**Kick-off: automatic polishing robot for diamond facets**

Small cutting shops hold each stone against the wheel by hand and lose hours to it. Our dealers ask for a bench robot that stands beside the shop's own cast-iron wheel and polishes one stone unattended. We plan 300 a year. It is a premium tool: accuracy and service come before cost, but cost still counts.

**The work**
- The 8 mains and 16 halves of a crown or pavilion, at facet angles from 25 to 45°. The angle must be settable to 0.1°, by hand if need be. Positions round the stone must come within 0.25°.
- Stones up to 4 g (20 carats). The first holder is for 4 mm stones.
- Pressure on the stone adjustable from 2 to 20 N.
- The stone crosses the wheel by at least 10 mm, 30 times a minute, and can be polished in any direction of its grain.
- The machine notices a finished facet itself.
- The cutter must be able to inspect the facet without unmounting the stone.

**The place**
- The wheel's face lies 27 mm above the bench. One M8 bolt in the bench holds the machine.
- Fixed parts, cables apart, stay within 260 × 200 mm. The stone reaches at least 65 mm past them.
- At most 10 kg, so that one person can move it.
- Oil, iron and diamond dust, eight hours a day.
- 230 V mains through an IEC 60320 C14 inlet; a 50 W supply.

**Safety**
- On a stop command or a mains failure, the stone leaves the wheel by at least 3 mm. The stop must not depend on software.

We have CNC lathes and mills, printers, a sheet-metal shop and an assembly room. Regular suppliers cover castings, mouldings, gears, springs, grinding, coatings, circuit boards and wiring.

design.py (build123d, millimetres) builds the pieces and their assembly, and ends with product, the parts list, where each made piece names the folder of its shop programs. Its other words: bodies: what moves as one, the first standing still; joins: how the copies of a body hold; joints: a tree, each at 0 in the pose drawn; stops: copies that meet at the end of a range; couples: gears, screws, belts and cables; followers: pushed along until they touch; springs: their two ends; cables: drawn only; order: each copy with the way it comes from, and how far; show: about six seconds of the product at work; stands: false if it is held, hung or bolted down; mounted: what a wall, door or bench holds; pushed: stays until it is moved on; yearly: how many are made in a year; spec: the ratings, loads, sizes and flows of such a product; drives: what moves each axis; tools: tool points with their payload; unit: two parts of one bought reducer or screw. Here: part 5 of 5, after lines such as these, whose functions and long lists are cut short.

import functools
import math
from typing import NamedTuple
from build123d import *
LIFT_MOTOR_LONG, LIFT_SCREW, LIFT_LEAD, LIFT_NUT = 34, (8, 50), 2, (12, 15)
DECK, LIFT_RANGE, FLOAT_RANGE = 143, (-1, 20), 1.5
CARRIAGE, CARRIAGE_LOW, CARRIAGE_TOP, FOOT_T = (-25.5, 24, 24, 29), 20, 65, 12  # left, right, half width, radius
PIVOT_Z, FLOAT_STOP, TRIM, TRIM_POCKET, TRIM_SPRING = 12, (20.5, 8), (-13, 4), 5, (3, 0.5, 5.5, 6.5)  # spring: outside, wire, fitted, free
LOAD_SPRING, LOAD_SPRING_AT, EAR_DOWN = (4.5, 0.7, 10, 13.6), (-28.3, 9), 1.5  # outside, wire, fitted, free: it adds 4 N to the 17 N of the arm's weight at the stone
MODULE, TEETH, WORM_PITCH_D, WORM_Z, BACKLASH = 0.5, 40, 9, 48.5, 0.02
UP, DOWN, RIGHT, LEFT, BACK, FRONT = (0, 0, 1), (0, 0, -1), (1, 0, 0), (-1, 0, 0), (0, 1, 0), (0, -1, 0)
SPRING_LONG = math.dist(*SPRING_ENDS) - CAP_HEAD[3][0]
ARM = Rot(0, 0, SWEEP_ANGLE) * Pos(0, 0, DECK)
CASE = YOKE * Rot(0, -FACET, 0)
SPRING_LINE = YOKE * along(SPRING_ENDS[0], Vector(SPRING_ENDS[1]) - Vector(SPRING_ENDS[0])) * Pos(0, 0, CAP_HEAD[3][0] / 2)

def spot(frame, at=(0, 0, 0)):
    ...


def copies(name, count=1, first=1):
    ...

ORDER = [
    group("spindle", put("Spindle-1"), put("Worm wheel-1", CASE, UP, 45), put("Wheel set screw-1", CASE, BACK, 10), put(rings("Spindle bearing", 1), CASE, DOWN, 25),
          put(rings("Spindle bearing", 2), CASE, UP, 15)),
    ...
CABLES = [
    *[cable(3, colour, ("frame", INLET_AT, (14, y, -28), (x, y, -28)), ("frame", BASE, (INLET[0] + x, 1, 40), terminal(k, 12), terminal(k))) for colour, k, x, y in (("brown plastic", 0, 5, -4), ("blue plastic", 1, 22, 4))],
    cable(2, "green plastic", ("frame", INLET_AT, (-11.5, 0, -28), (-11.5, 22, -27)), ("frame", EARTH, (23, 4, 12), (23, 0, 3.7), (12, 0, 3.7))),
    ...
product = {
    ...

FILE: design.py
    "couples": [{"follows": "lift screw", "drive": "lift", "ratio": 360 / LIFT_LEAD, "between": ["Lift screw-1", "Lift nut-1"], "unit": True},
                {"follows": "worm", "drive": "index", "ratio": -TEETH, "between": ["Worm-1", "Worm wheel-1"]}],
    "followers": [*[{"joint": "sweep", "between": [roller, "Post sleeve-1"], "pushed": True} for roller in copies("Fork roller", 2)],
                  {"joint": "facet", "between": ["Hinge plate-1", "Micrometer spindle-1"], "toward": 1}, {"joint": "detent", "between": ["Detent ball-1", "Stop bar-1"], "toward": -1}],
    "springs": [{"copy": "Load spring-1", "from": ["carriage", spot(ARM, (*LOAD_SPRING_AT, -LOAD_SPRING[2]))], "to": ["arm", spot(ARM, (*LOAD_SPRING_AT, 0))]},
                {"copy": "Trim spring-1", "from": ["carriage", spot(ARM, (CARRIAGE[0] + TRIM_POCKET, *TRIM))], "to": ["arm", spot(ARM, (CARRIAGE[0] + TRIM_POCKET - TRIM_SPRING[2], *TRIM))]},
                {"copy": "Angle spring-1", "from": ["spindle case", spot(SPRING_LINE, (0, 0, -1))], "to": ["yoke", spot(SPRING_LINE, (0, 0, SPRING_LONG + 1))]}],
    "drives": [{"joint": "sweep crank", "by": ["Sweep motor-1", "Sweep motor shaft-1"], "rated": 0.8, "peak": 1.6, "speed": 180},
               {"joint": "lift", "by": ["Lift motor-1", "Lift screw-1"], "rated": 100, "peak": 200, "speed": 20},
               {"joint": "grain", "by": ["Grain motor-1", "Grain motor shaft-1"], "rated": 0.3, "peak": 0.4, "speed": 360},
               {"joint": "index", "by": ["Index motor-1", "Index motor shaft-1"], "rated": 1, "peak": 2, "speed": 90}],
    "tools": [{"on": "Pot-1", "at": spot(CASE), "payload_kg": 0.004}],
    "cables": CABLES,
    "order": ORDER,
    "show": [{"move": {"lift": LIFT_RANGE[1] - 2}, "seconds": 0.9}, {"move": {"turnover": 180}, "seconds": 1}, {"move": {"turnover": 0}, "seconds": 1},
             {"move": {"lift": 0, "index": 45}, "seconds": 0.9}, {"light": True, "seconds": 0.2}, {"move": {"sweep crank": 360, "grain": 360}, "seconds": 2, "steady": True},
             {"move": {"lift": 12, "index": 90}, "seconds": 0.7}, {"move": {"lift": 0}, "seconds": 0.6}, {"move": {"sweep crank": 720}, "seconds": 1.5, "steady": True}],
    "stands": False,
    "mounted": ["Base plate-1"],  # pulled onto its three feet by the bench's own M8 bolt, which isn't drawn
    "spec": {"grams": 8500,
             "volts": 230, "watts": 50,
             "loads": [{"on": "Pot-1", "newtons": 20, "way": list(UP), "at": spot(CASE)}]},
}
